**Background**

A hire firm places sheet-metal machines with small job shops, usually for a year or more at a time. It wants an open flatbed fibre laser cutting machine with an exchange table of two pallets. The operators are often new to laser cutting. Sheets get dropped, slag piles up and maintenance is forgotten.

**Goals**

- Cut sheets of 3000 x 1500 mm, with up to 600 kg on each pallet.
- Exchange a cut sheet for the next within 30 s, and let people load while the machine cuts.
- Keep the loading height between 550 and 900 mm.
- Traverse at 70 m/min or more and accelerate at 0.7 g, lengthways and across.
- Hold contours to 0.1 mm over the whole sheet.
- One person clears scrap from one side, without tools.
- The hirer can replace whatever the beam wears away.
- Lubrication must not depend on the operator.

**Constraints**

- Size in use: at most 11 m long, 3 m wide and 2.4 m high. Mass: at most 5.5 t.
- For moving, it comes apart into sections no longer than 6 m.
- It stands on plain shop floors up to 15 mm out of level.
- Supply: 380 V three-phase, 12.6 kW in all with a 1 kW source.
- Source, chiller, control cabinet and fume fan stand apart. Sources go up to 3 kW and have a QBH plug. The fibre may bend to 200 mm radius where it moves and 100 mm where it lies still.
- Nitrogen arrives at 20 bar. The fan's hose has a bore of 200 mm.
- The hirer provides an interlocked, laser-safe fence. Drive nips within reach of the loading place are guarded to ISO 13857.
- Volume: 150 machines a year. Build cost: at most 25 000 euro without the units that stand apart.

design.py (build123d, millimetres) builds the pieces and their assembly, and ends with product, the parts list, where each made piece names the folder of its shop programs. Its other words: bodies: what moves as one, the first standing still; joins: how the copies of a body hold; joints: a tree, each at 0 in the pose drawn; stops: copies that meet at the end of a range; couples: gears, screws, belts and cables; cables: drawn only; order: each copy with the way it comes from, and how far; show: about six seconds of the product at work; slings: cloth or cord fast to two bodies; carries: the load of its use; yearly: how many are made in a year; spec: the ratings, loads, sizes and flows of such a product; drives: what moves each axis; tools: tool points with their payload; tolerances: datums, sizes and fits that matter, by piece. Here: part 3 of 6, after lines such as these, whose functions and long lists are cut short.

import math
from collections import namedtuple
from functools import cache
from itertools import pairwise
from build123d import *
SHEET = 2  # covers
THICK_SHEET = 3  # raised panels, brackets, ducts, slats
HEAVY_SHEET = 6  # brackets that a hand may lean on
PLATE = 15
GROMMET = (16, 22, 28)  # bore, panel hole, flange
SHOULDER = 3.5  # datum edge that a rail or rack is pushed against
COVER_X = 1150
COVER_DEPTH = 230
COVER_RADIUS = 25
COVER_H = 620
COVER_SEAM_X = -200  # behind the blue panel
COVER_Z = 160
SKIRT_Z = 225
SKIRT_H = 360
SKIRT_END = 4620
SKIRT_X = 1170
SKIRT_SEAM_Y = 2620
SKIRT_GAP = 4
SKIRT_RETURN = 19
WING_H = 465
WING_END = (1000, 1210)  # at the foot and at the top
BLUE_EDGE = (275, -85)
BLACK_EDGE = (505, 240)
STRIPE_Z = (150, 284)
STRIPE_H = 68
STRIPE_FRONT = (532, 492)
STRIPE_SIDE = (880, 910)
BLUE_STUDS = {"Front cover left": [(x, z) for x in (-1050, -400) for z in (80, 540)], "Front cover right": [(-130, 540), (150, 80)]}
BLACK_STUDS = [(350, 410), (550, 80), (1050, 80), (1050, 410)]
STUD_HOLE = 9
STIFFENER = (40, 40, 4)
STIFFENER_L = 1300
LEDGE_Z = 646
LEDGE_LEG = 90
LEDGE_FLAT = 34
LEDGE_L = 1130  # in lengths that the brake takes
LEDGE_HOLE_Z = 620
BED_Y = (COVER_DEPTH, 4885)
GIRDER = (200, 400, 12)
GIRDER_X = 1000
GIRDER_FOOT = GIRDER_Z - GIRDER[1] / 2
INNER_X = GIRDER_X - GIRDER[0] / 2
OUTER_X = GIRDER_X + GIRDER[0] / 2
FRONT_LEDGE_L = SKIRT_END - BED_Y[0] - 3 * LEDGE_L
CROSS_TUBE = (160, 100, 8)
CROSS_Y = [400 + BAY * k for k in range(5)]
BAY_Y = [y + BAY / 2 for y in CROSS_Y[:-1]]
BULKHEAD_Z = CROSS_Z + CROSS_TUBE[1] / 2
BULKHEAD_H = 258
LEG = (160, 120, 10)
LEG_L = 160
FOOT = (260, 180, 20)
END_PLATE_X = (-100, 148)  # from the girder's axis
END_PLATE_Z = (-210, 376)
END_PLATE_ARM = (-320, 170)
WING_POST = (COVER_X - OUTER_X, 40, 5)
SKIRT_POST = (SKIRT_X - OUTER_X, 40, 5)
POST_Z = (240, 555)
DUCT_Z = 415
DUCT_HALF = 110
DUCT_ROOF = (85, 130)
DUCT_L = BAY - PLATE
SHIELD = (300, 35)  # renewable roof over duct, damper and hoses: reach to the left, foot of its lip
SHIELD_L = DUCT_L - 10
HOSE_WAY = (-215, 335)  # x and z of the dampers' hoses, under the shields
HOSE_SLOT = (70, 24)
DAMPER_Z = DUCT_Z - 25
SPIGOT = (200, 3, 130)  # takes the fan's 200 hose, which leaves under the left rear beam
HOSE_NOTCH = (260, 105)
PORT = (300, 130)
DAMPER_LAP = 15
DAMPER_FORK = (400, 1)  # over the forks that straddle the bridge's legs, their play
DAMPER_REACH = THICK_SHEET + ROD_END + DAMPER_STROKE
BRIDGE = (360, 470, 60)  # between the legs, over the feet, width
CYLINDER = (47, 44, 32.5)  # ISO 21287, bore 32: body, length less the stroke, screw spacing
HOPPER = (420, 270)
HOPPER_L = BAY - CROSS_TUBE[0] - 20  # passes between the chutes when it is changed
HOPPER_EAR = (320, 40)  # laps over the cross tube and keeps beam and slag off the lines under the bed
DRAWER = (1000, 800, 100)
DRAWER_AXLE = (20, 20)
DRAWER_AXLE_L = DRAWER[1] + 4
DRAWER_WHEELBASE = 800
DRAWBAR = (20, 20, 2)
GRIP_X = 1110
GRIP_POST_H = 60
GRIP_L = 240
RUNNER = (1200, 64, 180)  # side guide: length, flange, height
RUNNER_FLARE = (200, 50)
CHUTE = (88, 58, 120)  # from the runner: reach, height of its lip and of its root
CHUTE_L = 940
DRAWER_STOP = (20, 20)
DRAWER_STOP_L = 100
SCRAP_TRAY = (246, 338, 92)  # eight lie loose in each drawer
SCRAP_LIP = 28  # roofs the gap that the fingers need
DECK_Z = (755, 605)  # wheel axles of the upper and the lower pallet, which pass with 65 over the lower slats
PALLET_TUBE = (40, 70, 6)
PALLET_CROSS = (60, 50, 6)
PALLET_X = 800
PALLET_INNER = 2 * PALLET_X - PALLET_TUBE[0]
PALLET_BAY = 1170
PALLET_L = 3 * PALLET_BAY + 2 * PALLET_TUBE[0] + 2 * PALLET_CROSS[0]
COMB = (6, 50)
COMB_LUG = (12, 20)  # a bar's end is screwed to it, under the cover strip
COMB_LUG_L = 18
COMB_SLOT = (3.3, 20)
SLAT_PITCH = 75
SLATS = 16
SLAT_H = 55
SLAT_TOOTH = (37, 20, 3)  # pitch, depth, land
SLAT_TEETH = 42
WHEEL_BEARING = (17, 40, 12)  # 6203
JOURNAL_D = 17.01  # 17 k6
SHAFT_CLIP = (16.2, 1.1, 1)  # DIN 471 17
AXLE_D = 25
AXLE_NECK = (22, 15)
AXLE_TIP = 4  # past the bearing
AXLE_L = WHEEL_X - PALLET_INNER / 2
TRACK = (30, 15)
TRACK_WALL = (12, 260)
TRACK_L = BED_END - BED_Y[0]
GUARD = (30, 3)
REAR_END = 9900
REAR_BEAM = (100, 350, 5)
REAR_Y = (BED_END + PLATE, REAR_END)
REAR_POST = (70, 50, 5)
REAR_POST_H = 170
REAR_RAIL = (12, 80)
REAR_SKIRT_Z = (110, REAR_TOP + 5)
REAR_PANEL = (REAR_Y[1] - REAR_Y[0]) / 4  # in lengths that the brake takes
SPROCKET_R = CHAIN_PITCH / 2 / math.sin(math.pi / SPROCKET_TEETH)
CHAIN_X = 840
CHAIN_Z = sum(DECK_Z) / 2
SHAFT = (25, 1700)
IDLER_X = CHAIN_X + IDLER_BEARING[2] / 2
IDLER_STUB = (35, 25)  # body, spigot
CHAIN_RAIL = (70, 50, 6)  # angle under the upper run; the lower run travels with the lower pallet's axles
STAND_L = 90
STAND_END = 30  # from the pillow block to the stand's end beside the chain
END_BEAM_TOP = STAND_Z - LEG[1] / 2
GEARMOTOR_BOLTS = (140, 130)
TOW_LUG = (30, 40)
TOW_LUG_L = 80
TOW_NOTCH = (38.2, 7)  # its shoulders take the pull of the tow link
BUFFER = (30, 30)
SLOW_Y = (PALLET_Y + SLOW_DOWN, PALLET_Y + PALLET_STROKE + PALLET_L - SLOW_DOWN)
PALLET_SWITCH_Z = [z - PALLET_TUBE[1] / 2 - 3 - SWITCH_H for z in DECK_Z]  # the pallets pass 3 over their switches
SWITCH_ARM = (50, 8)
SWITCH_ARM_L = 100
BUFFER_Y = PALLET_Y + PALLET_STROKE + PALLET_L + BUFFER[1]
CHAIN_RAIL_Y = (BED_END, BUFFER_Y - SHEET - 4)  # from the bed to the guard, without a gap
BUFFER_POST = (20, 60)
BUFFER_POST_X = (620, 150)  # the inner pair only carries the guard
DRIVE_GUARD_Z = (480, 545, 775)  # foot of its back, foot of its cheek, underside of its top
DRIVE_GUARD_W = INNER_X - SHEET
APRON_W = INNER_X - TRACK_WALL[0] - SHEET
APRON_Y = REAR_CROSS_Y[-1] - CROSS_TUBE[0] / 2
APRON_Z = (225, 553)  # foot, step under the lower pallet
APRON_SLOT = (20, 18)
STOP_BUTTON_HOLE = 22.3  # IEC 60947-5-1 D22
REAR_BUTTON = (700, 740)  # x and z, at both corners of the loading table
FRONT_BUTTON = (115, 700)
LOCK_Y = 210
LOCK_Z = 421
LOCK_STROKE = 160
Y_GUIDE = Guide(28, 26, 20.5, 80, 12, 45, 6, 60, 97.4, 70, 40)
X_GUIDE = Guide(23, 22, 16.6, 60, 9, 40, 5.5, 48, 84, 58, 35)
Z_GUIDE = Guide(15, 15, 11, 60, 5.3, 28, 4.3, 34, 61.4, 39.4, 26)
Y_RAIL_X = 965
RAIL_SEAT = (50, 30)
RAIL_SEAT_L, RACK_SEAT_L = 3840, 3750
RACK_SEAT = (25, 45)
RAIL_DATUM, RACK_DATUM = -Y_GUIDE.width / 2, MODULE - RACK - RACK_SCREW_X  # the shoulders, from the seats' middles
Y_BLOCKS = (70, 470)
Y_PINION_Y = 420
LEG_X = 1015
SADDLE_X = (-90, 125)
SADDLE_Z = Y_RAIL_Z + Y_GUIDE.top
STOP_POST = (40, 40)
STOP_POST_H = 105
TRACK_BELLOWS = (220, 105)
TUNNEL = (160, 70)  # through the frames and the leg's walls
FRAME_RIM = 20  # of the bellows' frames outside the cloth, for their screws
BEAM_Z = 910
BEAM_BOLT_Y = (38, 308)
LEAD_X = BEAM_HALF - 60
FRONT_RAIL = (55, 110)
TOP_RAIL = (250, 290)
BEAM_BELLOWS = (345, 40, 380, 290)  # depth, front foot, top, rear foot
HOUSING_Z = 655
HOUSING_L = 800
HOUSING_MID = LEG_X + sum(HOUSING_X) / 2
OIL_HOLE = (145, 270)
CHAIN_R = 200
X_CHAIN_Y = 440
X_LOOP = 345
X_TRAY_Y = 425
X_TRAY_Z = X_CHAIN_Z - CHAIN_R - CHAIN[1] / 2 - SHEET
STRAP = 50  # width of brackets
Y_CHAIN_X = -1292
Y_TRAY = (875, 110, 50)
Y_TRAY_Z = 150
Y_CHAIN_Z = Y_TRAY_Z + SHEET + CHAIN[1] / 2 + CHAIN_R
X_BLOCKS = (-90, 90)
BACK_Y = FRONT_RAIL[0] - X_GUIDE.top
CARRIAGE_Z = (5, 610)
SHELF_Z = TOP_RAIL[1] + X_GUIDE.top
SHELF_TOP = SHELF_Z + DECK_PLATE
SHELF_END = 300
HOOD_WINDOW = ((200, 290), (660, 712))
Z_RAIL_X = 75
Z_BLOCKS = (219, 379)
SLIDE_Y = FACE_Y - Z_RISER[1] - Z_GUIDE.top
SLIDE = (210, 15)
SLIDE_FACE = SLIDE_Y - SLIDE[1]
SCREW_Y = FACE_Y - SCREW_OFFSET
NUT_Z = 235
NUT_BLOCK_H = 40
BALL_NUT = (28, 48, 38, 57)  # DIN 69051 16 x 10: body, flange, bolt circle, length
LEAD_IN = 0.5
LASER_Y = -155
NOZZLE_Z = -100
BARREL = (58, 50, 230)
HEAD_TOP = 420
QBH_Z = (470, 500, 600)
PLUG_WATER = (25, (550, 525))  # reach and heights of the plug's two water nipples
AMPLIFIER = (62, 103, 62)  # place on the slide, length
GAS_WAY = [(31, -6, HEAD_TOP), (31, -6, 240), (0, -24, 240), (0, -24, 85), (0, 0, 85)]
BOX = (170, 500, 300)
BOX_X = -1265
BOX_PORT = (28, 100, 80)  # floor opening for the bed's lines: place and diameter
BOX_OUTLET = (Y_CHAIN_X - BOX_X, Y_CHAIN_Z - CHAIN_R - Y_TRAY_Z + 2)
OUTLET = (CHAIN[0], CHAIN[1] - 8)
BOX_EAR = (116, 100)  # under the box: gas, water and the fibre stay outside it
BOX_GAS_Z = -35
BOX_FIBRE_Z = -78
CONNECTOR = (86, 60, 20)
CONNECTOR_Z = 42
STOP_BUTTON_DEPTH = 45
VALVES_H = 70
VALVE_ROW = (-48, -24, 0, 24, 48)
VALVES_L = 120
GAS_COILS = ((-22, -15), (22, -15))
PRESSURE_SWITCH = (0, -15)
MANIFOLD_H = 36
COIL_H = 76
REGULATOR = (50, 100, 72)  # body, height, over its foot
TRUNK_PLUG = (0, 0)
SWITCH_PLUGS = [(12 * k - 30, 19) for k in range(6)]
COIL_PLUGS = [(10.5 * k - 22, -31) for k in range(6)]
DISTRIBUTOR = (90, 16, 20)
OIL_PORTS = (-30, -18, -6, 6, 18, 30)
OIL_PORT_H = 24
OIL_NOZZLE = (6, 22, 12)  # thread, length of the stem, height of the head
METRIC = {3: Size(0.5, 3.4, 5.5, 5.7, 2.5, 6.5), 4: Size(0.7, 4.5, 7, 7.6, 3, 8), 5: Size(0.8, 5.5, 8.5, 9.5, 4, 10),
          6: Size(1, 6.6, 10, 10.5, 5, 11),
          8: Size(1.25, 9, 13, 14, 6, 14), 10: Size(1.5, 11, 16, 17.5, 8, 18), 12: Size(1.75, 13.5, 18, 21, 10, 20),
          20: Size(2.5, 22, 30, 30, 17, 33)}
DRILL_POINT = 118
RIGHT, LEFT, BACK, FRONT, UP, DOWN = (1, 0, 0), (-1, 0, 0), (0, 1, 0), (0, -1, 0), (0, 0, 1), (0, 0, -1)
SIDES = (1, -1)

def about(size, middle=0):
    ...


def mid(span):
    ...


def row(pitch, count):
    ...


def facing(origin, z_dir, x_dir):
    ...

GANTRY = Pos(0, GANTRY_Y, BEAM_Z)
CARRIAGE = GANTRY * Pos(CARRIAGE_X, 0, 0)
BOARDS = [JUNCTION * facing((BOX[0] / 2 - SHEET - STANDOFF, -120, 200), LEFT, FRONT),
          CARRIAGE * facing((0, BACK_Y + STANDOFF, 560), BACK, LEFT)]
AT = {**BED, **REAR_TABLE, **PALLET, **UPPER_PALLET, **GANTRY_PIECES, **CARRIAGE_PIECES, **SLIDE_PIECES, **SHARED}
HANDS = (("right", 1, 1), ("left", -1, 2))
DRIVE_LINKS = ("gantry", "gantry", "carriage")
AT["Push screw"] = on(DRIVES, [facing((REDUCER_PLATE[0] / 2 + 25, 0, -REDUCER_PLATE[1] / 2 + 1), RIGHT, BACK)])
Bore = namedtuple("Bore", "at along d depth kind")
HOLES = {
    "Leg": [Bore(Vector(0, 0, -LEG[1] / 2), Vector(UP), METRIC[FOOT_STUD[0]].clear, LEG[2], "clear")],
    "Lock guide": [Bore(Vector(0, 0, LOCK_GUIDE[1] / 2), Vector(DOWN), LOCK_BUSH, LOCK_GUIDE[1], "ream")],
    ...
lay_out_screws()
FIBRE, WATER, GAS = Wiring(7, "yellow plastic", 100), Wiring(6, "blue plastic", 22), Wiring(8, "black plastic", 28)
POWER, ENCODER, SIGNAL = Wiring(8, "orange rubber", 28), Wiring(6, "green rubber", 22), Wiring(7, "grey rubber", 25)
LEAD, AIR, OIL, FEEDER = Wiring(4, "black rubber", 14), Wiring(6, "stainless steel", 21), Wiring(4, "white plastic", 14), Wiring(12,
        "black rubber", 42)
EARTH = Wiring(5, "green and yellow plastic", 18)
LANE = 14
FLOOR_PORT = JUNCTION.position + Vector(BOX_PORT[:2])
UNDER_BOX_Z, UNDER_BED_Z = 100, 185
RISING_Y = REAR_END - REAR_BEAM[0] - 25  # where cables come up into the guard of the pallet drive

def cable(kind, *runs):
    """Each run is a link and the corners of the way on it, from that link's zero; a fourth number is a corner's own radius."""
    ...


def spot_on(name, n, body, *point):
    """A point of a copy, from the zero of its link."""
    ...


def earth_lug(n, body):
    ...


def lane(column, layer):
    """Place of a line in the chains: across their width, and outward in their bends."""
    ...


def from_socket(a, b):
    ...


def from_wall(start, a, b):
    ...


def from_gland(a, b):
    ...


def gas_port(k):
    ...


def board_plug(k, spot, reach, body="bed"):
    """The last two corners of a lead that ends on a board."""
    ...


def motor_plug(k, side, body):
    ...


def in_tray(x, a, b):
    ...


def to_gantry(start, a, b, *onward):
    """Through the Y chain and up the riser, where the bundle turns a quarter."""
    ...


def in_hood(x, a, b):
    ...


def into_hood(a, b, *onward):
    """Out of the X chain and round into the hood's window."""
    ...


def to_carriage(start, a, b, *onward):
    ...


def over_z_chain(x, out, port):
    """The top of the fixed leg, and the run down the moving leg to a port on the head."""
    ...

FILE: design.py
def lay_head_lines():
    top = NOZZLE_Z + HEAD_TOP
    inlet, outlet = (Vector(0, LASER_Y - PLUG_WATER[0], NOZZLE_Z + z) for z in PLUG_WATER[1])
    ahead = Vector(0, -25, 0)
    for kind, column, x, port, *end in ((WATER, 2, -14, (-30, LASER_Y + 18, top)), (FIBRE, 3, 0, (0, LASER_Y, NOZZLE_Z + QBH_Z[2])),
                                        (WATER, 4, 14, tuple(inlet + ahead), inlet), (SIGNAL, 1, -28, (-31, LASER_Y - 6, top))):
        a, b = lane(column, 2)
        inward = 0.6 * (a - LANE / 2)  # the fibre keeps to the chain's own radius
        crest, down = over_z_chain(x, -inward, port)
        start = (from_socket if kind is SIGNAL else from_gland)(a, b)
        cable(kind, *to_carriage(start, a, b, in_hood(-120, a, b), in_hood(x, inward, b), crest), (*down, *end))
    cable(WATER, ("head", outlet, outlet + ahead, outlet + ahead + Vector(60, 0, -15), (60, LASER_Y + 18, top + 70),
                  (30, LASER_Y + 18, top + 30), (30, LASER_Y + 18, top)))
    ports = [spot_on("Gas valves", 1, "carriage", x, 10, MANIFOLD_H) for x in row(30, 3)]
    supply, metered, socket = (spot_on("Oxygen regulator", 1, "carriage", *spot, REGULATOR[1]) for spot in ((14, -2), (-6, 14), (14, -17)))
    for kind, place, port in ((GAS, (2, 1), supply), (GAS, (3, 1), ports[2]), (LEAD, (2.5, 0.5), socket)):
        a, b = lane(*place)
        start = from_wall(gas_port(place[0] - 2), a, b) if kind is GAS else from_socket(a, b)
        cable(kind, *to_carriage(start, a, b, in_hood(-120, a, b), (port.X, port.Y, in_hood(0, a, b)[2]), port))
    over = metered.Z + 35
    cable(GAS, ("carriage", metered, (metered.X, metered.Y, over), (ports[0].X, ports[0].Y, over), ports[0]))
    crest, down = over_z_chain(30, 0, (GAS_WAY[0][0], LASER_Y + GAS_WAY[0][1], top))
    cable(GAS, ("carriage", ports[1], ports[1] + Vector(0, 0, 100), (*crest[:2], HOOD_WINDOW[1][0] - 40), crest), down)
    x, z, length = AMPLIFIER
    cable(LEAD, ("head", (36, LASER_Y, 150), (x + 10, LASER_Y, 150), (x + 10, SLIDE_FACE - 15, 150),
                 (x + 10, SLIDE_FACE - 15, z + length / 2)))
    cable(LEAD, ("head", (x - 18, SLIDE_FACE - 15, z), (0, SLIDE_FACE - 15, z), (0, SLIDE_FACE - 15, -25),
                 (0, LASER_Y + BARREL[0] / 2, -25)))


def lay_motor_lines():
    for kind, side, columns in ((POWER, 1, (0, 4)), (ENCODER, -1, (5, 5))):
        right, left, x_plug, z_plug = (motor_plug(k, side, body) for k, body in enumerate((*DRIVE_LINKS, "carriage")))
        a, b = lane(columns[0], 2)
        cable(kind, *to_gantry(from_socket(a, b), a, b, in_tray(left.X, a, b), (left.X, left.Y, 150), left))
        a, b = lane(0, side > 0)
        floor = X_TRAY_Y - 55 + 6 * side, X_TRAY_Z + SHEET + 6
        cable(kind, *to_gantry(from_socket(a, b), a, b, in_tray(-1150, a, b), (-1020, *floor), (1020, *floor),
                               (right.X, right.Y, floor[1]), right))
        a, b = lane(columns[1], 0)
        cable(kind, *to_carriage(from_socket(a, b), a, b, in_hood(-120, a, b), (x_plug.X, x_plug.Y, in_hood(0, a, b)[2]), x_plug))
        a, b = lane(columns[1], 1)
        cable(kind, *to_carriage(from_socket(a, b), a, b, in_hood(z_plug.X + 20 * (side - 1), a, b),
                                 (z_plug.X, z_plug.Y, in_hood(0, a, b)[2]), z_plug))
    start, = from_socket(*lane(5, -1))
    x, y, z = AT["Gearmotor"][0].position + Vector(-260, 0, 105)
    port = FLOOR_PORT.X - 6, FLOOR_PORT.Y + 28
    cable(FEEDER, ("bed", start, (*port, start[2]), (*port, UNDER_BOX_Z), (-640, port[1], UNDER_BED_Z), (-640, RISING_Y, UNDER_BED_Z),
                   (-570, RISING_Y, z - 120), (-570, y, z), (x, y, z)))


def lay_carriage_leads():
    a, b = lane(3.5, 0.5)
    lug = earth_lug(4, "carriage")
    cable(EARTH, *to_carriage(from_socket(a, b), a, b, in_hood(lug.X, a, b), (lug.X, lug.Y, in_hood(0, a, b)[2]), lug))
    x, y, z = spot_on("Gas valves", 1, "carriage", *PRESSURE_SWITCH, COIL_H)
    plug = board_plug(1, SWITCH_PLUGS[2], 37, "carriage")
    cable(LEAD, ("carriage", (x, y, z), (x, y, z + 32), (72, y, z + 32), (72, plug[0].Y, z + 32), (plug[0].X, plug[0].Y, z + 32), *plug))
    a, b = lane(1, 1)
    trunk = board_plug(1, TRUNK_PLUG, 40, "carriage")
    cable(SIGNAL, *to_carriage(from_socket(a, b), a, b, in_hood(0, a, b), (0, trunk[0].Y, in_hood(0, a, b)[2]), *trunk))
    for k in range(2):
        x, y, z = AT["Limit switch"][6 + k].position - CARRIAGE.position + Vector(8, -10 - 6 * k, 0)
        plug = board_plug(1, SWITCH_PLUGS[k], 25 + 6 * k, "carriage")
        over = CARRIAGE_Z[1] + 20 + 6 * k
        cable(LEAD, ("carriage", (x, y, z), (x + 18, y, z), (x + 18, y, over), (x + 18, plug[0].Y, over), (plug[0].X, plug[0].Y, over),
                     *plug))
        x, y, z = AT["Gas valves"][0].position - CARRIAGE.position + Vector(*GAS_COILS[k], COIL_H)
        plug = board_plug(1, COIL_PLUGS[k], 25 + 6 * k, "carriage")
        beside, over = 60 + 6 * k, z + 26 - 6 * k
        cable(LEAD, ("carriage", (x, y, z), (x, y, over), (beside, y, over), (beside, plug[0].Y, over), (plug[0].X, plug[0].Y, over),
                     *plug))


def from_board(spot, a, b):
    reach, plug = board_plug(0, spot, BOARDS[0].position.X - Y_CHAIN_X - a)
    return [plug, reach, (reach.X, reach.Y, Y_CHAIN_Z - CHAIN_R - b)]


def lay_gantry_leads():
    under, behind = BEAM_BELLOWS[3] - 25, BEAM_BOLT_Y[1]
    for k, side in enumerate(SIDES):
        a, b = lane(1 + k, 0)
        x, y, z = AT["Limit switch"][4 + k].position - GANTRY.position + Vector(0, 8, 10)
        end = side * LEAD_X
        tray = [in_tray(-1200, a, b), (-1020, X_TRAY_Y - 62, under + 10),
                (end, X_TRAY_Y - 62, under + 10)] if side > 0 else [in_tray(end, a, b - 12), (end, X_TRAY_Y - 45, under + 50),
                        (end, X_TRAY_Y - 45, under)]
        cable(LEAD, *to_gantry(from_board(SWITCH_PLUGS[4 + k], a, b), a, b, *tray, (end, behind, under), (end, behind, z),
                               (end, y + 30, z), (x, y + 30, z), (x, y, z)))
    a, b = lane(4.5, 0.5)
    lug = earth_lug(3, "gantry")
    cable(EARTH, *to_gantry(from_socket(a, b), a, b, in_tray(lug.X, a, b), (lug.X, X_CHAIN_Y + a, lug.Z + 25), lug + Vector(0, 0, 25), lug))
    a, b = lane(3, 0)
    cable(LEAD, *to_gantry(from_board(COIL_PLUGS[-1], a, b), a, b, in_tray(-HOUSING_MID, a, b - 12), in_tray(-HOUSING_MID, 65, b - 12),
                           *reversed(through_lid(-HOUSING_MID)), *to_pump(4)))


def through_lid(x):
    return [(x, Y_PINION_Y + 25, z) for z in (95, 150)]


def to_pump(dz):
    x, z = -LEG_X - OIL_HOLE[0], HOUSING_Z + OIL_HOLE[1] - BEAM_Z + dz
    return [(x, HOUSING_L - 80, z), (x, HOUSING_L + 50, z), (-HOUSING_MID - 57, HOUSING_L + 50, z)]


def lay_oil_lines():
    """The pump feeds the left leg's distributor, that one the right leg's and the carriage's, and this the slide's."""
    links = (*DRIVE_LINKS, "head")

    def outlet(n, k, rise=20):
        return [spot_on("Oil distributor", n, links[n - 1], OIL_PORTS[k], 0, OIL_PORT_H + z) for z in (0, rise)]

    def inlet(n):
        return [spot_on("Oil distributor", n, links[n - 1], DISTRIBUTOR[0] / 2 + x, 0, DISTRIBUTOR[2] / 2) for x in (25, 0)]

    def to_rack(n, k):
        start, end = outlet(n, k), spot_on("Oil nozzle", n, links[n - 1], 0, 0, OIL_NOZZLE[2])
        cable(OIL, (links[n - 1], *start, (end.X, end.Y, start[1].Z), end))

    lift = Vector(0, 0, 120)
    cable(OIL, ("gantry", *reversed(to_pump(-4)), inlet(2)[0] + lift, *inlet(2)))
    x, y, z = HOUSING_MID - 20, X_TRAY_Y - 40, BEAM_BELLOWS[3] - 15
    cable(OIL, ("gantry", *outlet(2, 3, 270), *through_lid(-x), (-x, y, z), (x, y, z), *reversed(through_lid(x)),
                inlet(1)[0] + Vector(0, 0, 285), *inlet(1)))
    a, b = lane(2, 0)
    cable(OIL, ("gantry", *outlet(2, 2, 270), *through_lid(12 - x), in_tray(12 - x, a, b), in_tray(X_LOOP, a, b)),
          into_hood(a, b, in_hood(-105, a, b), (-105, inlet(3)[0].Y, in_hood(0, a, b)[2]), inlet(3)[0] + lift, *inlet(3)))
    crest, down = over_z_chain(-39, 0, (-70, LASER_Y, 470))
    cable(OIL, ("carriage", *outlet(3, 1, 45), (-60, 75, 470), (-60, crest[1], 560), (*crest[:2], 620), crest),
          (*down, inlet(4)[0] + lift / 2, *inlet(4)))
    # each leg: both blocks, from behind
    front, rear = (y + Y_GUIDE.length / 2 for y in Y_BLOCKS)
    for _, s, n in HANDS:
        x, beside, z = s * Y_RAIL_X, s * (LEG_X + SADDLE_X[0] - 10), SADDLE_Z - 9 - BEAM_Z
        start = outlet(n, 0)
        _, y, over = start[1]
        cable(OIL, ("gantry", *start, (beside, y - 25, over), (beside, y - 25, z), (beside, front + 50, z), (x, front + 50, z), (x, front, z)))
        cable(OIL, ("gantry", *outlet(n, 1), (x, rear + 40, over), (x, rear + 40, z), (x, rear, z)))
        to_rack(n, 5)
    # carriage: the front blocks through the shelf, the top ones round its rear edge
    to_rack(3, 0)
    for k, s in enumerate(SIDES):
        end, y, z, over = s * (X_BLOCKS[1] - X_GUIDE.length / 2), BACK_Y + 9, SHELF_Z - 9, SHELF_TOP + OIL_PORT_H + 20
        x, beside, behind = 3 * s, 95 + 6 * k, SHELF_END + 12
        cable(OIL, ("carriage", *outlet(3, 3 - k), (x, y, over), (x, y, FRONT_RAIL[1]), (end, y, FRONT_RAIL[1])))
        cable(OIL, ("carriage", *outlet(3, 4 + k), (beside, 70 - 10 * k, over), (beside, behind, over), (20 * s, behind, over),
                    (20 * s, behind, z), (20 * s, TOP_RAIL[0], z), (end, TOP_RAIL[0], z)))

    # slide: round its edges to the four blocks and the ball nut
    def behind_slide(k, s, z):
        start = outlet(4, k, 15)
        x = s * (SLIDE[0] / 2 + 10)
        return [*start, (s * 60, start[1].Y, start[1].Z - 12), (x, start[1].Y, z), (x, SLIDE_Y + 6, z)]

    for s, ports in zip(SIDES, ((1, 0), (3, 5))):
        for k, middle, e in zip(ports, Z_BLOCKS, SIDES):
            end = middle + e * Z_GUIDE.length / 2
            cable(OIL, ("head", *behind_slide(k, s, end + 20 * e), *((s * Z_RAIL_X, SLIDE_Y + 6, z) for z in (end + 20 * e, end))))
    rim = Vector(0, SCREW_Y, NUT_Z + NUT_BLOCK_H + 5) + Vector(BALL_NUT[1] / 2, 0).rotate(Axis.Z, 205)
    cable(OIL, ("head", *behind_slide(4, -1, rim.Z), (-48, SLIDE_Y + 6, rim.Z), rim))


def lay_bed_lines():
    def into_box(dx, dy):
        return [(-SKIRT_X, FLOOR_PORT.Y + dy, UNDER_BOX_Z + dx / 2), (FLOOR_PORT.X + dx, FLOOR_PORT.Y + dy, UNDER_BOX_Z + dx / 2),
                FLOOR_PORT + Vector(dx, dy, 90)]

    def to_socket(kind, way, dx, dy, column):
        end, = from_socket(*lane(column, -1))
        *under, above = into_box(dx, dy)
        cable(kind, ("bed", *way, *under, (above.X, above.Y, end[2]), (end[0], above.Y + 70, end[2]), end))

    def under_bed(way, dy):
        return [*way, (way[-1][0], FLOOR_PORT.Y + dy, UNDER_BED_Z)]

    def from_damper(k, end):
        """Under the shields to the far side of the fourth bulkhead, which lies behind the cutting field."""
        j = 2 * k + end
        x, y = -DUCT_HALF - DAMPER_REACH - 26 - 54 * end, BAY_Y[k]
        way_x, ledge_y, ledge_z = HOSE_WAY[0] + 20 - 8 * (j % 6), CROSS_Y[3] + 36 + 8 * k, BULKHEAD_Z + 4 + 7 * end
        lane_x, drop_y, e = -780 - 10 * j, CROSS_Y[3] + 115, math.copysign(1, CROSS_Y[3] - y)
        return [(x, y + e * CYLINDER[0] / 2, DAMPER_Z), (x, y + e * 80, DAMPER_Z), (way_x, y + e * 200, HOSE_WAY[1]),
                (way_x, ledge_y, HOSE_WAY[1]), (way_x - 120, ledge_y, ledge_z), (lane_x, ledge_y, ledge_z), (lane_x, drop_y, ledge_z),
                (lane_x, drop_y, UNDER_BED_Z)]

    def from_lock(end):
        z, lane_x = LOCK_Z - 20 - LOCK_STROKE * end, 10 * end - 720
        return [(-CYLINDER[0] / 2, LOCK_Y, z), (lane_x, LOCK_Y, z), (lane_x, LOCK_Y, UNDER_BED_Z)]

    for k in range(4):
        x, y, z = AT["Limit switch"][k].position
        dy = 6 * k - 20
        if k < 2:
            hole_y, gap_x = (AT["Front ledge"], AT["Ledge"])[k][0].position.Y, -OUTER_X - 25
            way = [(x - 8, y, z + 10), (12 - OUTER_X, y, z + 10), (12 - OUTER_X, y, LEDGE_HOLE_Z), (18 - OUTER_X, hole_y, LEDGE_HOLE_Z),
                   (gap_x, hole_y, LEDGE_HOLE_Z), (gap_x, hole_y, POST_Z[0] - 8), (gap_x, FLOOR_PORT.Y + dy, POST_Z[0] - 8)]
        else:
            s = math.copysign(1, x)
            way = under_bed([(x + 8 * s, y, z + 10), (s * CHAIN_X, y, z + 10), (s * CHAIN_X, y + 45, z + 10),
                             (s * CHAIN_X, y + 45, UNDER_BED_Z), (-650 - 8 * k, y + 45, UNDER_BED_Z)], dy)
        plug = board_plug(0, SWITCH_PLUGS[k], 50 + 5 * k)
        cable(LEAD, ("bed", *way, *into_box(-8, dy), (plug[0].X, plug[0].Y, FLOOR_PORT.Z + 100), *plug))
    for k, place in enumerate(VALVE_ROW):
        for end in range(2):  # braided hoses, one to each end of the cylinder
            way = from_damper(k, end) if k < len(BAY_Y) else from_lock(end)
            x, y, z = spot_on("Air valves", 1, "bed", place, VALVES_H / 2, 10 + 10 * end)
            down_x = x + 25 + 8 * k
            cable(AIR, ("bed", *way, (way[-1][0], y, UNDER_BED_Z), (down_x, y, UNDER_BED_Z), (down_x, y, z), (x, y, z)))
        coil, plug = spot_on("Air valves", 1, "bed", place, 0, 55), board_plug(0, COIL_PLUGS[k], 75 + 5 * k)
        _, under, above = into_box(8, place / 2)
        x, y = under[0] + 20, coil.Y + 20 + 5 * k
        cable(LEAD, ("bed", coil, (coil.X, y, coil.Z), (x, y, coil.Z), (x, y, under[2]), under, above,
                     (plug[0].X, plug[0].Y, FLOOR_PORT.Z + 100), *plug))
    (front, rear), wall_x, z = SLOW_Y, 35 - INNER_X, PALLET_SWITCH_Z[1] + 10
    gap_y, reed_z = CROSS_Y[0] + 40, LOCK_Z - LOCK_STROKE / 2
    ways = [[(-PALLET_X - 8, front, z), (wall_x, front, z), (wall_x, gap_y, z), (wall_x, gap_y, BULKHEAD_Z + 5),
             (wall_x, gap_y + 70, BULKHEAD_Z + 5), (wall_x, gap_y + 70, UNDER_BED_Z)],
            [(-PALLET_X - 8, rear, z), (wall_x, rear, z), (wall_x, rear - 50, z), (wall_x, rear - 50, UNDER_BED_Z),
             (-655, rear - 50, UNDER_BED_Z)],
            [(-CYLINDER[0] / 2, LOCK_Y, reed_z), (-700, LOCK_Y - 10, reed_z), (-700, LOCK_Y - 10, UNDER_BED_Z)]]
    for k, way in enumerate(ways):
        to_socket(LEAD, under_bed(way, 8 * k - 8), -22, 8 * k - 8, 1 + k / 2)
    for k, lane_x in enumerate((-686, -612, -622)):
        button, (x, y, z) = (spot_on("Emergency stop button", k + 1, "bed", 0, 0, -STOP_BUTTON_DEPTH - d) for d in (0, 84))
        to_socket(SIGNAL, under_bed([button, (x, y, z), (x, y, UNDER_BED_Z), (lane_x, y, UNDER_BED_Z)], 10 * k - 10), 22, 10 * k - 10,
                  3.1 + 0.6 * k)
    lug, bed_lug = earth_lug(1, "bed"), earth_lug(2, "bed")
    to_socket(EARTH, [bed_lug, bed_lug - Vector(40, 0, 0)], -22, 16, 2.5)
    start, = from_socket(*lane(1, 2.6))
    cable(EARTH, ("bed", start, (start[0], lug.Y, start[2]), lug - Vector(20, 0, 0), lug))
    feed, (x, y, z), beside = spot_on("Air valves", 1, "bed", -VALVES_L / 2, 20, 15), gas_port(2), BOX_X + BOX[0] / 2 - 12
    cable(AIR, ("bed", (x, y, z), (x, y - 30, z), (beside, y - 30, z + 15), (beside, feed.Y + 25, z + 15), (beside, feed.Y + 25, feed.Z - 35),
                feed - Vector(0, 0, 35), feed))
    (start,), (corner, end) = from_socket(*lane(0, -1)), board_plug(0, TRUNK_PLUG, 135)
    cable(SIGNAL, ("bed", start, (start[0], corner.Y, start[2]), corner, end))


lay_head_lines()
lay_motor_lines()
lay_carriage_leads()
lay_gantry_leads()
lay_oil_lines()
lay_bed_lines()


# ---------------------------------------------------------------- features
# Sketches are drawn as seen along an axis: in (y, z) along X, in (x, z) along Y, in (x, y) along Z.

VIEW = {"X": Plane.YZ, "Y": Plane.XZ, "Z": Plane.XY}
WAY = {"X": Vector(RIGHT), "Y": Vector(BACK), "Z": Vector(UP)}
CUT, KEEP = Mode.SUBTRACT, Mode.INTERSECT
THROUGH = (-1500, 1500)


def prism(sketch, along, span, mode=Mode.ADD):
    extrude(Pos(WAY[along] * min(span)) * VIEW[along].location * sketch, amount=max(span) - min(span), dir=WAY[along], mode=mode)


def block(x, y, z, mode=Mode.ADD):
    with Locations((mid(x), mid(y), mid(z))):
        Box(*(max(span) - min(span) for span in (x, y, z)), mode=mode)


def rod(d, along, span, spots=((0, 0),), mode=Mode.ADD):
    with BuildSketch() as circles:
        with Locations(*spots):
            Circle(d / 2)
    prism(circles.sketch, along, span, mode)


def turned(*steps, mode=Mode.ADD):
    """Revolves a profile of (diameter, z) about z."""
    revolve(Plane.XZ.location * outline(*((d / 2, z) for d, z in steps)), Axis.Z, mode=mode)


def ring(bore, d, span):
    turned((bore, span[0]), (d, span[0]), (d, span[1]), (bore, span[1]))


def outline(*points):
    with BuildSketch() as shape:
        Polygon(*points, align=None)
    return shape.sketch


def mirrored(*half):
    """The corners of a symmetric outline from those of its right half."""
    return [*half, *((-u, v) for u, v in reversed(half) if u)]


def pane(u, v, radius=0, spots=((0, 0),)):
    with BuildSketch() as shape:
        with Locations(*((mid(u) + a, mid(v) + b) for a, b in spots)):
            if radius:
                RectangleRounded(max(u) - min(u), max(v) - min(v), radius)
            else:
                Rectangle(max(u) - min(u), max(v) - min(v))
    return shape.sketch


def hexagon(flats):
    with BuildSketch() as shape:
        RegularPolygon(flats / 2, 6, major_radius=False)
    return shape.sketch


def bar(size):
    return pane(about(size[0]), about(size[1]))


def tube(size):
    width, height, wall = size
    with BuildSketch() as section:
        RectangleRounded(width, height, 2 * wall)
        RectangleRounded(width - 2 * wall, height - 2 * wall, wall, mode=CUT)
    return section.sketch


def folded(t, *points, radius=None):
    """Section of a bent sheet: the points lie on one face, and the metal to their left."""
    path = [Vector(p) for p in points]
    normals = [(b - a).normalized().rotate(Axis.Z, 90) for a, b in zip(path, path[1:])]
    far = [p + (m + n) * t / (1 + m.dot(n)) for p, m, n in zip(path, [normals[0], *normals], [*normals, normals[-1]])]
    with BuildSketch() as section:
        Polygon(*path, *reversed(far), align=None)
        for p, q, m, n in zip(path[1:], far[1:], normals, normals[1:]):
            inside, outside = (q, p) if m.cross(n).Z > 0 else (p, q)
            fillet(section.vertices().sort_by_distance(inside)[0], radius or t)
            fillet(section.vertices().sort_by_distance(outside)[0], (radius or t) + t)
    return section.sketch


def flange(t, start, end, toward, reach):
    """Folds a flange off the edge of a sheet's outer face; seen from the flange's side, the sheet lies left of that edge."""
    along = Vector(end) - Vector(start)
    with BuildSketch() as section:
        with Locations((0, 2 * t)):
            Circle(2 * t)
            Circle(t, mode=CUT)
        Rectangle(2 * t, 2 * t, align=Align.MIN, mode=KEEP)
        with Locations((t, 2 * t)):
            Rectangle(t, reach - 2 * t, align=Align.MIN)
    extrude(facing(start, -along, along.cross(Vector(toward))) * section.sketch, amount=along.length, dir=along.normalized())


def tap_drill(d):
    return round(d - METRIC[d].pitch + 0.01, 1)


def drilled_depth(hole):
    return hole.depth + (3 * METRIC[hole.d].pitch if hole.kind == "tap" else 0)


def point_length(d, angle=DRILL_POINT):
    return d / 2 / math.tan(math.radians(angle / 2))


@cache
def hole_form(d, depth, kind):
    with BuildPart() as form:
        rod(d, "Z", (0, depth))
        if kind == "tap":
            floor = drilled_depth(Bore(None, None, d, depth, kind))
            turned((0, 0), (tap_drill(d), 0), (tap_drill(d), floor), (0, floor + point_length(tap_drill(d))))
    return form.part.solid()


def screw_holes(name):
    for kinds in (("clear", "ream", "tap", "tap through"), ("sink",)):
        forms = [Plane(h.at, z_dir=h.along).location * hole_form(h.d, h.depth, h.kind) for h in HOLES[name] if h.kind in kinds]
        if forms:
            add(forms, mode=CUT)


def hand(side):
    return "right" if side > 0 else "left"


# ---------------------------------------------------------------- bed

def make_girder():
    with BuildPart() as piece:
        prism(tube(GIRDER), "Y", about(BED_Y[1] - BED_Y[0]))
        screw_holes("Girder")
    return piece.part


def cross_tube(name):
    with BuildPart() as piece:
        prism(tube(CROSS_TUBE), "X", about(2 * INNER_X))
        screw_holes(name)
    return piece.part


def make_cross_tube():
    return cross_tube("Cross tube")


def make_apron_cross_tube():
    return cross_tube("Apron cross tube")


def bulkhead_outline():
    return outline(*mirrored((INNER_X, 0), (INNER_X, BULKHEAD_H - 90), (INNER_X - 70, BULKHEAD_H)))


def make_front_bulkhead():
    with BuildPart() as piece:
        prism(bulkhead_outline(), "Y", about(PLATE))
        screw_holes("Front bulkhead")
    return piece.part


def make_bulkhead():
    with BuildPart() as piece:
        prism(bulkhead_outline(), "Y", about(PLATE))
        rod(SPIGOT[0] - 2 * SPIGOT[1], "Y", THROUGH, [(0, DUCT_Z - BULKHEAD_Z)], CUT)
        prism(pane(*map(about, HOSE_SLOT), 10, [(HOSE_WAY[0], HOSE_WAY[1] - BULKHEAD_Z)]), "Y", THROUGH, CUT)
    return piece.part


def make_front_end_plate():
    with BuildPart() as piece:
        block(END_PLATE_X, about(PLATE), END_PLATE_Z)
        block((END_PLATE_ARM[0], 0), about(PLATE), (END_PLATE_ARM[1], END_PLATE_Z[1]))
        rod(20, "Y", THROUGH, mode=CUT)  # vents the girder
        screw_holes("Front end plate")
    return piece.part


def make_rear_end_plate():
    with BuildPart() as piece:
        block(END_PLATE_X, about(PLATE), END_PLATE_Z)
        screw_holes("Rear end plate")
    return piece.part


def make_track_wall():
    with BuildPart() as piece:
        prism(bar(TRACK_WALL), "Y", about(TRACK_L))
        screw_holes("Track wall")
    return piece.part


def make_track():
    with BuildPart() as piece:
        prism(bar(TRACK), "Y", about(TRACK_L))
    return piece.part


def make_guard_strip():
    with BuildPart() as piece:
        prism(bar(GUARD), "Y", about(TRACK_L))
        screw_holes("Guard strip")
    return piece.part


def seat_bar(name, size, length, datum):
    with BuildPart() as piece:
        block(about(size[0]), about(length), (0, size[1]))
        block((-size[0] / 2, datum), about(length), (0, size[1] + SHOULDER))
        screw_holes(name)
    return piece.part


def make_rail_seat():
    return seat_bar("Rail seat", RAIL_SEAT, RAIL_SEAT_L, RAIL_DATUM)


def make_rack_seat():
    return seat_bar("Rack seat", RACK_SEAT, RACK_SEAT_L, RACK_DATUM)


def make_stop_post():
    with BuildPart() as piece:
        prism(bar(STOP_POST), "Z", (0, STOP_POST_H))
        screw_holes("Stop post")
    return piece.part


def make_wing_post():
    with BuildPart() as piece:
        prism(tube(WING_POST), "Z", about(POST_Z[1] - POST_Z[0]))
        screw_holes("Wing post")
    return piece.part


def make_skirt_post():
    with BuildPart() as piece:
        prism(tube(SKIRT_POST), "Z", about(POST_Z[1] - POST_Z[0]))
        screw_holes("Skirt post")
    return piece.part


def ledge(length, edge_x, edge_z):
    with BuildPart() as piece:
        prism(folded(SHEET, (edge_x - OUTER_X - SHEET / 2, edge_z + SHEET - LEDGE_Z), (LEDGE_FLAT, 0), (-SHEET / 2, 0),
                     (-SHEET / 2, -LEDGE_LEG)), "Y", about(length))
        rod(GROMMET[1], "X", about(SHEET), [(0, LEDGE_HOLE_Z - LEDGE_Z)], CUT)
    return piece.part


def make_front_ledge():
    return ledge(FRONT_LEDGE_L, COVER_X + SHEET / 2, COVER_Z + WING_H)


def make_ledge():
    return ledge(LEDGE_L, SKIRT_X + SHEET / 2, SKIRT_Z + SKIRT_H)


def make_leg():
    with BuildPart() as piece:
        prism(tube(LEG), "X", about(LEG_L))
        screw_holes("Leg")
    return piece.part


def make_foot_plate():
    with BuildPart() as piece:
        prism(pane(about(FOOT[0]), about(FOOT[1]), 10), "Z", (0, FOOT[2]))
        screw_holes("Foot plate")
    return piece.part

def make_duct():
    with BuildPart() as piece:
        prism(folded(THICK_SHEET, *mirrored((DUCT_HALF, -DUCT_HALF), (DUCT_HALF, DUCT_ROOF[0]), (0, DUCT_ROOF[1]))), "Y", about(DUCT_L))
        prism(pane(about(PORT[0]), about(PORT[1], DAMPER_Z - DUCT_Z), 10), "X", (-DUCT_HALF, 0), CUT)
        screw_holes("Duct")
    return piece.part


def make_duct_shield():
    (reach, foot), (eaves, ridge) = SHIELD, DUCT_ROOF
    edge = (-reach, ridge - (ridge - eaves) * reach / DUCT_HALF)
    with BuildPart() as piece:
        prism(folded(THICK_SHEET, edge, (0, ridge), (DUCT_HALF, eaves), (DUCT_HALF, foot)), "Y", about(SHIELD_L))
        screw_holes("Duct shield")
    return piece.part


def make_duct_floor():
    with BuildPart() as piece:
        block(about(2 * DUCT_HALF + 12), about(DUCT_L), (-THICK_SHEET, 0))
    return piece.part


def make_exhaust_spigot():
    with BuildPart() as piece:
        rod(SPIGOT[0], "Y", (0, SPIGOT[2]))
        rod(SPIGOT[0] - 2 * SPIGOT[1], "Y", THROUGH, mode=CUT)
    return piece.part


def make_damper_plate():
    with BuildPart() as piece:
        prism(pane(about(DAMPER_FORK[0]), about(PORT[1] + 2 * DAMPER_LAP), DAMPER_LAP), "Z", (0, THICK_SHEET))
        for s in SIDES:
            block((s * (BRIDGE[0] / 2 - DAMPER_FORK[1]), s * BRIDGE[1]), about(BRIDGE[2] + 2 * DAMPER_FORK[1]), THROUGH, CUT)
        screw_holes("Damper plate")
    return piece.part


def make_damper_bridge():
    with BuildPart() as piece:
        prism(folded(THICK_SHEET, *mirrored((-BRIDGE[1] / 2, 0), (-BRIDGE[0] / 2, 0), (-BRIDGE[0] / 2, DAMPER_REACH - THICK_SHEET))), "Y",
              about(BRIDGE[2]))
        rod(14, "Z", THROUGH, mode=CUT)
        screw_holes("Damper bridge")
    return piece.part


def make_hopper_plate():
    (width, lap), fold, lip = HOPPER_EAR, Vector(THICK_SHEET / 2, 0), -Vector(HOPPER)
    slope = (lip - fold).normalized()
    ear, end, across = fold + slope * width, lip + slope, slope.rotate(Axis.Z, 90) * 2 * THICK_SHEET
    notch = (ear - across, end - across, end + across, ear + across)
    with BuildPart() as piece:
        prism(folded(THICK_SHEET, lip, fold, fold + Vector(0, 25)), "Y", about(HOPPER_L + 2 * lap))
        for s in SIDES:
            prism(outline(*notch), "Y", (s * HOPPER_L / 2, s * (HOPPER_L / 2 + lap)), CUT)
        screw_holes("Hopper plate")
    return piece.part


def make_drawer_runner():
    (length, width, height), (run, flare) = RUNNER, RUNNER_FLARE
    with BuildPart() as piece:
        prism(folded(THICK_SHEET, (0, height), (0, -THICK_SHEET), (width, -THICK_SHEET)), "X", about(length))
        for s in SIDES:
            prism(outline((s * (length / 2 - run), width), (s * length / 2, width), (s * length / 2, width - flare)), "Z", THROUGH, CUT)
    return piece.part


def make_chute_plate():
    reach, lip, root = CHUTE
    with BuildPart() as piece:
        prism(folded(THICK_SHEET, (THICK_SHEET, root + 25), (THICK_SHEET, root), (reach, lip)), "X", about(CHUTE_L))
    return piece.part


def make_drawer_stop():
    with BuildPart() as piece:
        block(about(DRAWER_STOP[0]), about(DRAWER_STOP_L), (0, DRAWER_STOP[1]))
    return piece.part


def make_drawer_axle():
    with BuildPart() as piece:
        prism(bar(DRAWER_AXLE), "Y", about(DRAWER_AXLE_L))
        screw_holes("Drawer axle")
    return piece.part


def make_drawbar():
    with BuildPart() as piece:
        prism(tube(DRAWBAR), "X", ((DRAWER_WHEELBASE + DRAWER_AXLE[0]) / 2, GRIP_X + DRAWBAR[0] / 2))
    return piece.part


def make_grip_post():
    with BuildPart() as piece:
        prism(tube(DRAWBAR), "Z", (0, GRIP_POST_H))
    return piece.part


def make_drawer_grip():
    with BuildPart() as piece:
        prism(tube(DRAWBAR), "Y", about(GRIP_L))
    return piece.part


def make_scrap_drawer():
    x, y = DRAWER[0] / 2 - 2 * SHEET, DRAWER[1] / 2 - 2 * SHEET
    with BuildPart() as piece:
        block((-x, x), (-y, y), (0, SHEET))
        for s in SIDES:
            flange(SHEET, (s * x, -s * (y - SHEET), 0), (s * x, s * (y - SHEET), 0), UP, DRAWER[2])
            flange(SHEET, (s * (x - SHEET), s * y, 0), (-s * (x - SHEET), s * y, 0), UP, DRAWER[2])
        prism(pane(about(120), (55, 85), 14, [(v, 0) for v in about(400)]), "X", (0, DRAWER[0]), CUT)  # grips
    return piece.part


def make_scrap_tray():
    length, width, height = SCRAP_TRAY
    x, y = length / 2 - 2 * SHEET, width / 2 - 2 * SHEET
    with BuildPart() as piece:
        prism(folded(SHEET, *mirrored((-width / 2 - SCRAP_LIP, height), (-width / 2, height), (-width / 2, 0))), "X", (-x, x))
        for s in SIDES:
            flange(SHEET, (s * x, -s * (y - SHEET), 0), (s * x, s * (y - SHEET), 0), UP, height)
        prism(pane(about(110), (50, 80), 14), "Y", THROUGH, CUT)  # hand holes
    return piece.part


# ---------------------------------------------------------------- covers of the bed

def corner_section(side, t, front_x, side_y, proud=0):
    """Plan of a sheet that wraps a front corner, on the cover's own line or proud of it."""
    x = side * (COVER_X + SHEET + proud)
    return folded(t, *[(front_x, -proud), (x, -proud), (x, side_y)][::side], radius=COVER_RADIUS + proud - t)


def cover_side_view():
    return outline((-THICK_SHEET, 0), (WING_END[0], 0), (WING_END[1], WING_H), (COVER_DEPTH, WING_H), (COVER_DEPTH, COVER_H),
                   (-THICK_SHEET, COVER_H))


def front_cover(side):
    name = f"Front cover {hand(side)}"
    with BuildPart() as piece:
        prism(corner_section(side, SHEET, COVER_SEAM_X, WING_END[1]), "Z", (0, COVER_H))
        prism(cover_side_view(), "X", THROUGH, KEEP)
        rod(STUD_HOLE, "Y", (0, SHEET), BLUE_STUDS[name] + (BLACK_STUDS if side > 0 else []), CUT)
        if side < 0:
            rod(STOP_BUTTON_HOLE, "X", THROUGH, [(FRONT_BUTTON[0], FRONT_BUTTON[1] - COVER_Z)], CUT)
        screw_holes(name)
    return piece.part


def make_front_cover_right():
    return front_cover(1)


def make_front_cover_left():
    return front_cover(-1)


def make_front_cap():
    with BuildPart() as piece:
        block((-COVER_X, COVER_X), (SHEET, COVER_DEPTH), (0, SHEET))
        fillet(piece.edges().filter_by(Axis.Z).group_by(Axis.Y)[0], COVER_RADIUS - SHEET)
    return piece.part


def make_cover_stiffener():
    width, height, wall = STIFFENER
    with BuildPart() as piece:
        prism(outline((0, 0), (width, 0), (width, wall), (wall, wall), (wall, height), (0, height)), "X", about(STIFFENER_L))
    return piece.part


def make_blue_panel():
    with BuildPart() as piece:
        prism(corner_section(-1, THICK_SHEET, BLUE_EDGE[0], COVER_DEPTH, THICK_SHEET), "Z", (0, COVER_H))
        prism(outline((BLUE_EDGE[0], 0), (BLUE_EDGE[0], COVER_H), (BLUE_EDGE[1], COVER_H)), "Y", THROUGH, CUT)
        rod(60, "X", THROUGH, [(FRONT_BUTTON[0], FRONT_BUTTON[1] - COVER_Z)], CUT)  # round the stop button
    return piece.part


def make_black_panel():
    with BuildPart() as piece:
        prism(corner_section(1, THICK_SHEET, BLACK_EDGE[1], WING_END[1], THICK_SHEET), "Z", (0, WING_H))
        prism(cover_side_view(), "X", THROUGH, KEEP)
        prism(outline((BLACK_EDGE[1], 0), (BLACK_EDGE[0], 0), (BLACK_EDGE[1], WING_H)), "Y", THROUGH, CUT)
        for low in STRIPE_Z:
            high = low + STRIPE_H
            prism(outline((STRIPE_FRONT[0], low), (THROUGH[1], low), (THROUGH[1], high), (STRIPE_FRONT[1], high)), "Y",
                  about(2 * COVER_DEPTH), CUT)
            prism(outline((0, low), (STRIPE_SIDE[0], low), (STRIPE_SIDE[1], high), (0, high)), "X", (OUTER_X, THROUGH[1]), CUT)
        screw_holes("Black panel")
    return piece.part


def front_skirt(side):
    """Its front edge slants like the cover's wing, and both ends are folded in."""
    rear = -SKIRT_GAP / 2 - 2 * SHEET
    foot, top = (WING_END[0] + (WING_END[1] - WING_END[0]) * (z - COVER_Z) / WING_H + SKIRT_GAP + 2 * SHEET - SKIRT_SEAM_Y
                 for z in (SKIRT_Z, SKIRT_Z + SKIRT_H))
    with BuildPart() as piece:
        prism(outline((foot, 0), (rear, 0), (rear, SKIRT_H), (top, SKIRT_H)), "X", (0, side * SHEET))
        for edge in (((foot, 0), (top, SKIRT_H)), ((rear, SKIRT_H), (rear, 0))):
            flange(SHEET, *((side * SHEET, y, z) for y, z in edge[::side]), (-side, 0, 0), SKIRT_RETURN)
        screw_holes(f"Front skirt {hand(side)}")
    return piece.part


def make_front_skirt_right():
    return front_skirt(1)


def make_front_skirt_left():
    return front_skirt(-1)


def make_back_skirt():
    front, rear = about(SKIRT_END - SKIRT_SEAM_Y - SKIRT_GAP)
    with BuildPart() as piece:
        prism(folded(SHEET, (SHEET - SKIRT_RETURN, front), (SHEET, front), (SHEET, rear), (SHEET - SKIRT_RETURN, rear)), "Z", (0, SKIRT_H))
        screw_holes("Back skirt")
    return piece.part


def make_track_bellows_frame():
    with BuildPart() as piece:
        block((-TRACK_BELLOWS[0] / 2, TRACK_BELLOWS[0] / 2 + FRAME_RIM), about(SHEET), (0, TRACK_BELLOWS[1] + FRAME_RIM))
        block(about(TUNNEL[0]), THROUGH, (0, TUNNEL[1]), CUT)
        screw_holes("Track bellows frame")
    return piece.part


def make_outrigger():
    drop = Y_TRAY_Z - GIRDER_FOOT
    with BuildPart() as piece:
        prism(folded(HEAVY_SHEET, (40, 0), (-66, 0), (-66, drop), (BOX_X + GIRDER_X - BOX[0] / 2, drop), radius=8), "Y", about(STRAP))
        screw_holes("Outrigger")
    return piece.part


def tray(name, length, width, height):
    with BuildPart() as piece:
        prism(folded(SHEET, *mirrored((-width / 2, height), (-width / 2, 0))), "Y", about(length))
        screw_holes(name)
    return piece.part


def make_y_chain_tray():
    return tray("Y chain tray", *Y_TRAY)


def make_junction_box():
    left, right = about(BOX[0])
    with BuildPart() as piece:
        prism(folded(SHEET, (left + SHEET, 0), (right, 0), (right, BOX[2]), (left + 2 * SHEET, BOX[2])), "Y", about(BOX[1]))
        rod(BOX_PORT[2], "Z", (0, SHEET), [BOX_PORT[:2]], CUT)
        screw_holes("Junction box")
    return piece.part


def make_box_outlet_wall():
    x = BOX_OUTLET[0]
    with BuildPart() as piece:
        block(about(BOX[0]), about(SHEET), (0, BOX[2]))
        block(about(BOX_EAR[0], x), about(SHEET), (-BOX_EAR[1], 0))
        prism(pane(*map(about, OUTLET), 6, [BOX_OUTLET]), "Y", THROUGH, CUT)
        prism(pane(about(62), about(18), 3, [(x, BOX_GAS_Z)]), "Y", THROUGH, CUT)
        # open below: the fibre is laid in sideways, with its plug on
        prism(pane(about(46, x), (-2 * BOX_EAR[1], BOX_FIBRE_Z + 10), 3), "Y", THROUGH, CUT)
        screw_holes("Box outlet wall")
    return piece.part


def make_box_inlet_wall():
    with BuildPart() as piece:
        block(about(BOX[0]), about(SHEET), (0, BOX[2]))
        prism(pane(about(CONNECTOR[0] + 1), about(CONNECTOR[1] + 1), 3, [(BOX_OUTLET[0], CONNECTOR_Z)]), "Y", THROUGH, CUT)
        screw_holes("Box inlet wall")
    return piece.part


def make_box_lid():
    with BuildPart() as piece:
        prism(folded(SHEET, (45 - BOX[0] / 2, BOX[2] + SHEET), (-BOX[0] / 2, BOX[2] + SHEET), (-BOX[0] / 2, 0)), "Y", about(BOX[1]))
        screw_holes("Box lid")
    return piece.part


# ---------------------------------------------------------------- rear table

def make_rear_beam():
    with BuildPart() as piece:
        prism(tube(REAR_BEAM), "Y", about(REAR_Y[1] - REAR_Y[0]))
        screw_holes("Rear beam")
    return piece.part


def make_end_beam():
    with BuildPart() as piece:
        prism(tube(REAR_BEAM), "X", about(2 * INNER_X))
        screw_holes("End beam")
    return piece.part


def make_rear_flange():
    with BuildPart() as piece:
        block((-REAR_BEAM[0] / 2, 120), about(PLATE), about(REAR_BEAM[1] + 20))
        screw_holes("Rear flange")
    return piece.part


def make_rear_post():
    width, depth, wall = REAR_POST
    with BuildPart() as piece:
        prism(outline(*mirrored((width / 2, 0), (width / 2, depth), (width / 2 - wall, depth), (width / 2 - wall, wall))), "Z",
              (0, REAR_POST_H))
        screw_holes("Rear post")
    return piece.part


def make_rear_rail():
    with BuildPart() as piece:
        prism(bar(REAR_RAIL), "Y", about(TRACK_L))
    return piece.part


def make_bearing_stand():
    with BuildPart() as piece:
        prism(tube(LEG), "X", (STAND_END - STAND_L, STAND_END))
        screw_holes("Bearing stand")
    return piece.part


def make_buffer_post():
    t, width = BUFFER_POST
    beam, top = REAR_END - REAR_BEAM[0] - BUFFER_Y, DRIVE_GUARD_Z[2] - END_BEAM_TOP
    heel = beam + REAR_BEAM[0] - 15
    with BuildPart() as piece:
        prism(outline((0, 0), (beam, -40), (beam, 0), (heel, 0), (heel, 30), (width, top / 2), (width, top), (0, top)), "X", about(t))
        screw_holes("Buffer post")
    return piece.part


def drive_apron(side):
    (foot, step), front = APRON_Z, APRON_Y - BUFFER_Y
    with BuildPart() as piece:
        prism(folded(SHEET, (front, foot), (front, step), (0, step), (0, DRIVE_GUARD_Z[2] - 1)), "X", (side, side * APRON_W))
        prism(pane(*map(about, APRON_SLOT), 2, [(side * CHAIN_X, z) for z in about(2 * SPROCKET_R, CHAIN_Z)]), "Y", THROUGH, CUT)
        rod(BUFFER[0] + 8, "Y", THROUGH, [(side * BUFFER_POST_X[0], DECK_Z[1])], CUT)
        block(about(BUFFER[0] + 8, side * BUFFER_POST_X[0]), THROUGH, (DECK_Z[0] - BUFFER[0] / 2 - 4, DRIVE_GUARD_Z[2]), CUT)
        screw_holes(f"Drive apron {hand(side)}")
    return piece.part


def make_drive_apron_right():
    return drive_apron(1)


def make_drive_apron_left():
    return drive_apron(-1)


def drive_guard(side):
    back, cheek, top = DRIVE_GUARD_Z
    edge, front = side * (DRIVE_GUARD_W - 2 * SHEET), BUFFER_Y - SHEET - REAR_END
    with BuildPart() as piece:
        block((side, edge), (front, 0), (0, SHEET))
        flange(SHEET, *((x, 0, SHEET) for x in sorted((side, edge - side * SHEET))), DOWN, top + SHEET - back)
        flange(SHEET, *((edge, y, SHEET) for y in (-SHEET, front)[::side]), DOWN, top + SHEET - cheek)
        rod(STOP_BUTTON_HOLE, "Y", THROUGH, [(side * REAR_BUTTON[0], REAR_BUTTON[1] - top)], CUT)
        screw_holes(f"Drive guard {hand(side)}")
    return piece.part


def make_drive_guard_right():
    return drive_guard(1)


def make_drive_guard_left():
    return drive_guard(-1)


def make_gearmotor_base():
    with BuildPart() as piece:
        prism(pane(about(GEARMOTOR_BOLTS[0] + 50), about(GEARMOTOR_BOLTS[1] + 50), 10), "Z", (0, PLATE))
        screw_holes("Gearmotor base")
    return piece.part


def make_gearmotor_shim():
    with BuildPart() as piece:
        prism(pane(about(GEARMOTOR_BOLTS[0] + 30), about(GEARMOTOR_BOLTS[1] + 30), 5), "Z", (0, SHEET))
        screw_holes("Gearmotor shim")
    return piece.part


def make_chain_rail():
    width, height, wall = CHAIN_RAIL
    with BuildPart() as piece:
        prism(outline((0, 0), (-width, 0), (-width, -wall), (-wall, -wall), (-wall, -height), (0, -height)), "Y",
              about(CHAIN_RAIL_Y[1] - CHAIN_RAIL_Y[0]))
        screw_holes("Chain rail")
    return piece.part


def make_switch_arm():
    with BuildPart() as piece:
        prism(bar(SWITCH_ARM), "X", about(SWITCH_ARM_L))
        screw_holes("Switch arm")
    return piece.part


def make_drive_shaft():
    with BuildPart() as piece:
        rod(SHAFT[0], "X", about(SHAFT[1]))
        screw_holes("Drive shaft")
    return piece.part


def make_rear_skirt():
    height = REAR_SKIRT_Z[1] - REAR_SKIRT_Z[0]
    with BuildPart() as piece:
        prism(folded(SHEET, (SHEET - SKIRT_RETURN, 0), (SHEET, 0), (SHEET, height), (SHEET - SKIRT_RETURN, height)), "Y",
              about(REAR_PANEL - SKIRT_GAP))
        screw_holes("Rear skirt")
    return piece.part


def make_outlet_skirt():
    blank = make_rear_skirt()
    with BuildPart() as piece:
        add(blank)
        block(THROUGH, (-REAR_PANEL, HOSE_NOTCH[0] - REAR_PANEL / 2), (0, HOSE_NOTCH[1]), CUT)
    return piece.part


def make_end_skirt():
    left, right = about(INNER_X + REAR_BEAM[0])
    with BuildPart() as piece:
        block((left, right), (0, SHEET), (2 * SHEET, REAR_SKIRT_Z[1] - REAR_SKIRT_Z[0]))
        flange(SHEET, (left + SKIRT_RETURN, SHEET, 2 * SHEET), (right - SKIRT_RETURN, SHEET, 2 * SHEET), FRONT, SKIRT_RETURN)
        screw_holes("End skirt")
    return piece.part


# ---------------------------------------------------------------- pallets

def make_pallet_side():
    with BuildPart() as piece:
        prism(tube(PALLET_TUBE), "Y", about(PALLET_L))
        screw_holes("Pallet side")
    return piece.part


def make_pallet_end():
    with BuildPart() as piece:
        prism(tube(PALLET_TUBE), "X", about(PALLET_INNER))
        screw_holes("Pallet end")
    return piece.part


def make_pallet_cross_tube():
    with BuildPart() as piece:
        prism(tube(PALLET_CROSS), "X", about(PALLET_INNER))
        screw_holes("Pallet cross tube")
    return piece.part


def make_comb_bar():
    with BuildPart() as piece:
        block(about(COMB[0]), about(PALLET_BAY - 2), (0, COMB[1]))
        prism(pane(about(COMB_SLOT[0]), (-COMB_SLOT[1], 0), spots=[(y, COMB[1]) for y in row(SLAT_PITCH, SLATS)]), "X", THROUGH, CUT)
        screw_holes("Comb bar")
    return piece.part


def make_comb_lug():
    with BuildPart() as piece:
        prism(bar(COMB_LUG), "Y", about(COMB_LUG_L))
        screw_holes("Comb lug")
    return piece.part


def make_cover_strip():
    with BuildPart() as piece:
        block(about(PALLET_INNER - 4), about(PALLET_CROSS[0] + 2 * COMB_LUG_L), (0, THICK_SHEET))
        screw_holes("Cover strip")
    return piece.part


def make_slat():
    pitch, depth, land = SLAT_TOOTH
    left, right = about(pitch * SLAT_TEETH)
    teeth = [p for x in row(pitch, SLAT_TEETH) for p in ((x - pitch / 2, SLAT_H - depth), (x - land / 2, SLAT_H), (x + land / 2, SLAT_H))]
    with BuildPart() as piece:
        prism(outline((left, 0), *teeth, (right, SLAT_H - depth), (right, 0)), "Y", about(THICK_SHEET))
    return piece.part


def make_tow_lug():
    with BuildPart() as piece:
        prism(bar(TOW_LUG), "Y", about(TOW_LUG_L))
        block(THROUGH, about(TOW_NOTCH[0]), (-TOW_LUG[1] / 2, TOW_NOTCH[1] - TOW_LUG[1] / 2), CUT)
        screw_holes("Tow lug")
    return piece.part


def journal(bearing):
    """Seat of a bearing and its DIN 471 circlip, from the shoulder to the tip."""
    bore, width, tip = JOURNAL_D, bearing[2], bearing[2] + AXLE_TIP
    groove, groove_width, _ = SHAFT_CLIP
    return [(AXLE_NECK[0], 0), (bore, 0), (bore, width), (groove, width), (groove, width + groove_width), (bore, width + groove_width),
            (bore, tip - LEAD_IN), (bore - 2 * LEAD_IN, tip), (0, tip)]


def make_wheel_axle():
    with BuildPart() as piece:
        turned((0, -AXLE_L), (AXLE_D, -AXLE_L), (AXLE_D, -AXLE_NECK[1]), (AXLE_NECK[0], -AXLE_NECK[1]), *journal(WHEEL_BEARING))
    return piece.part


def idler_stub_profile():
    """From the spigot's end to the neck that the bearing's inner ring lies against."""
    (body, spigot), face = IDLER_STUB, IDLER_X + PLATE + TRACK_WALL[0] - INNER_X
    d, end = spigot - 0.3, face - PLATE + 3
    return [(d - 2 * LEAD_IN, end), (d, end + LEAD_IN), (d, face), (body, face), (body, -2), (AXLE_NECK[0], -2)]
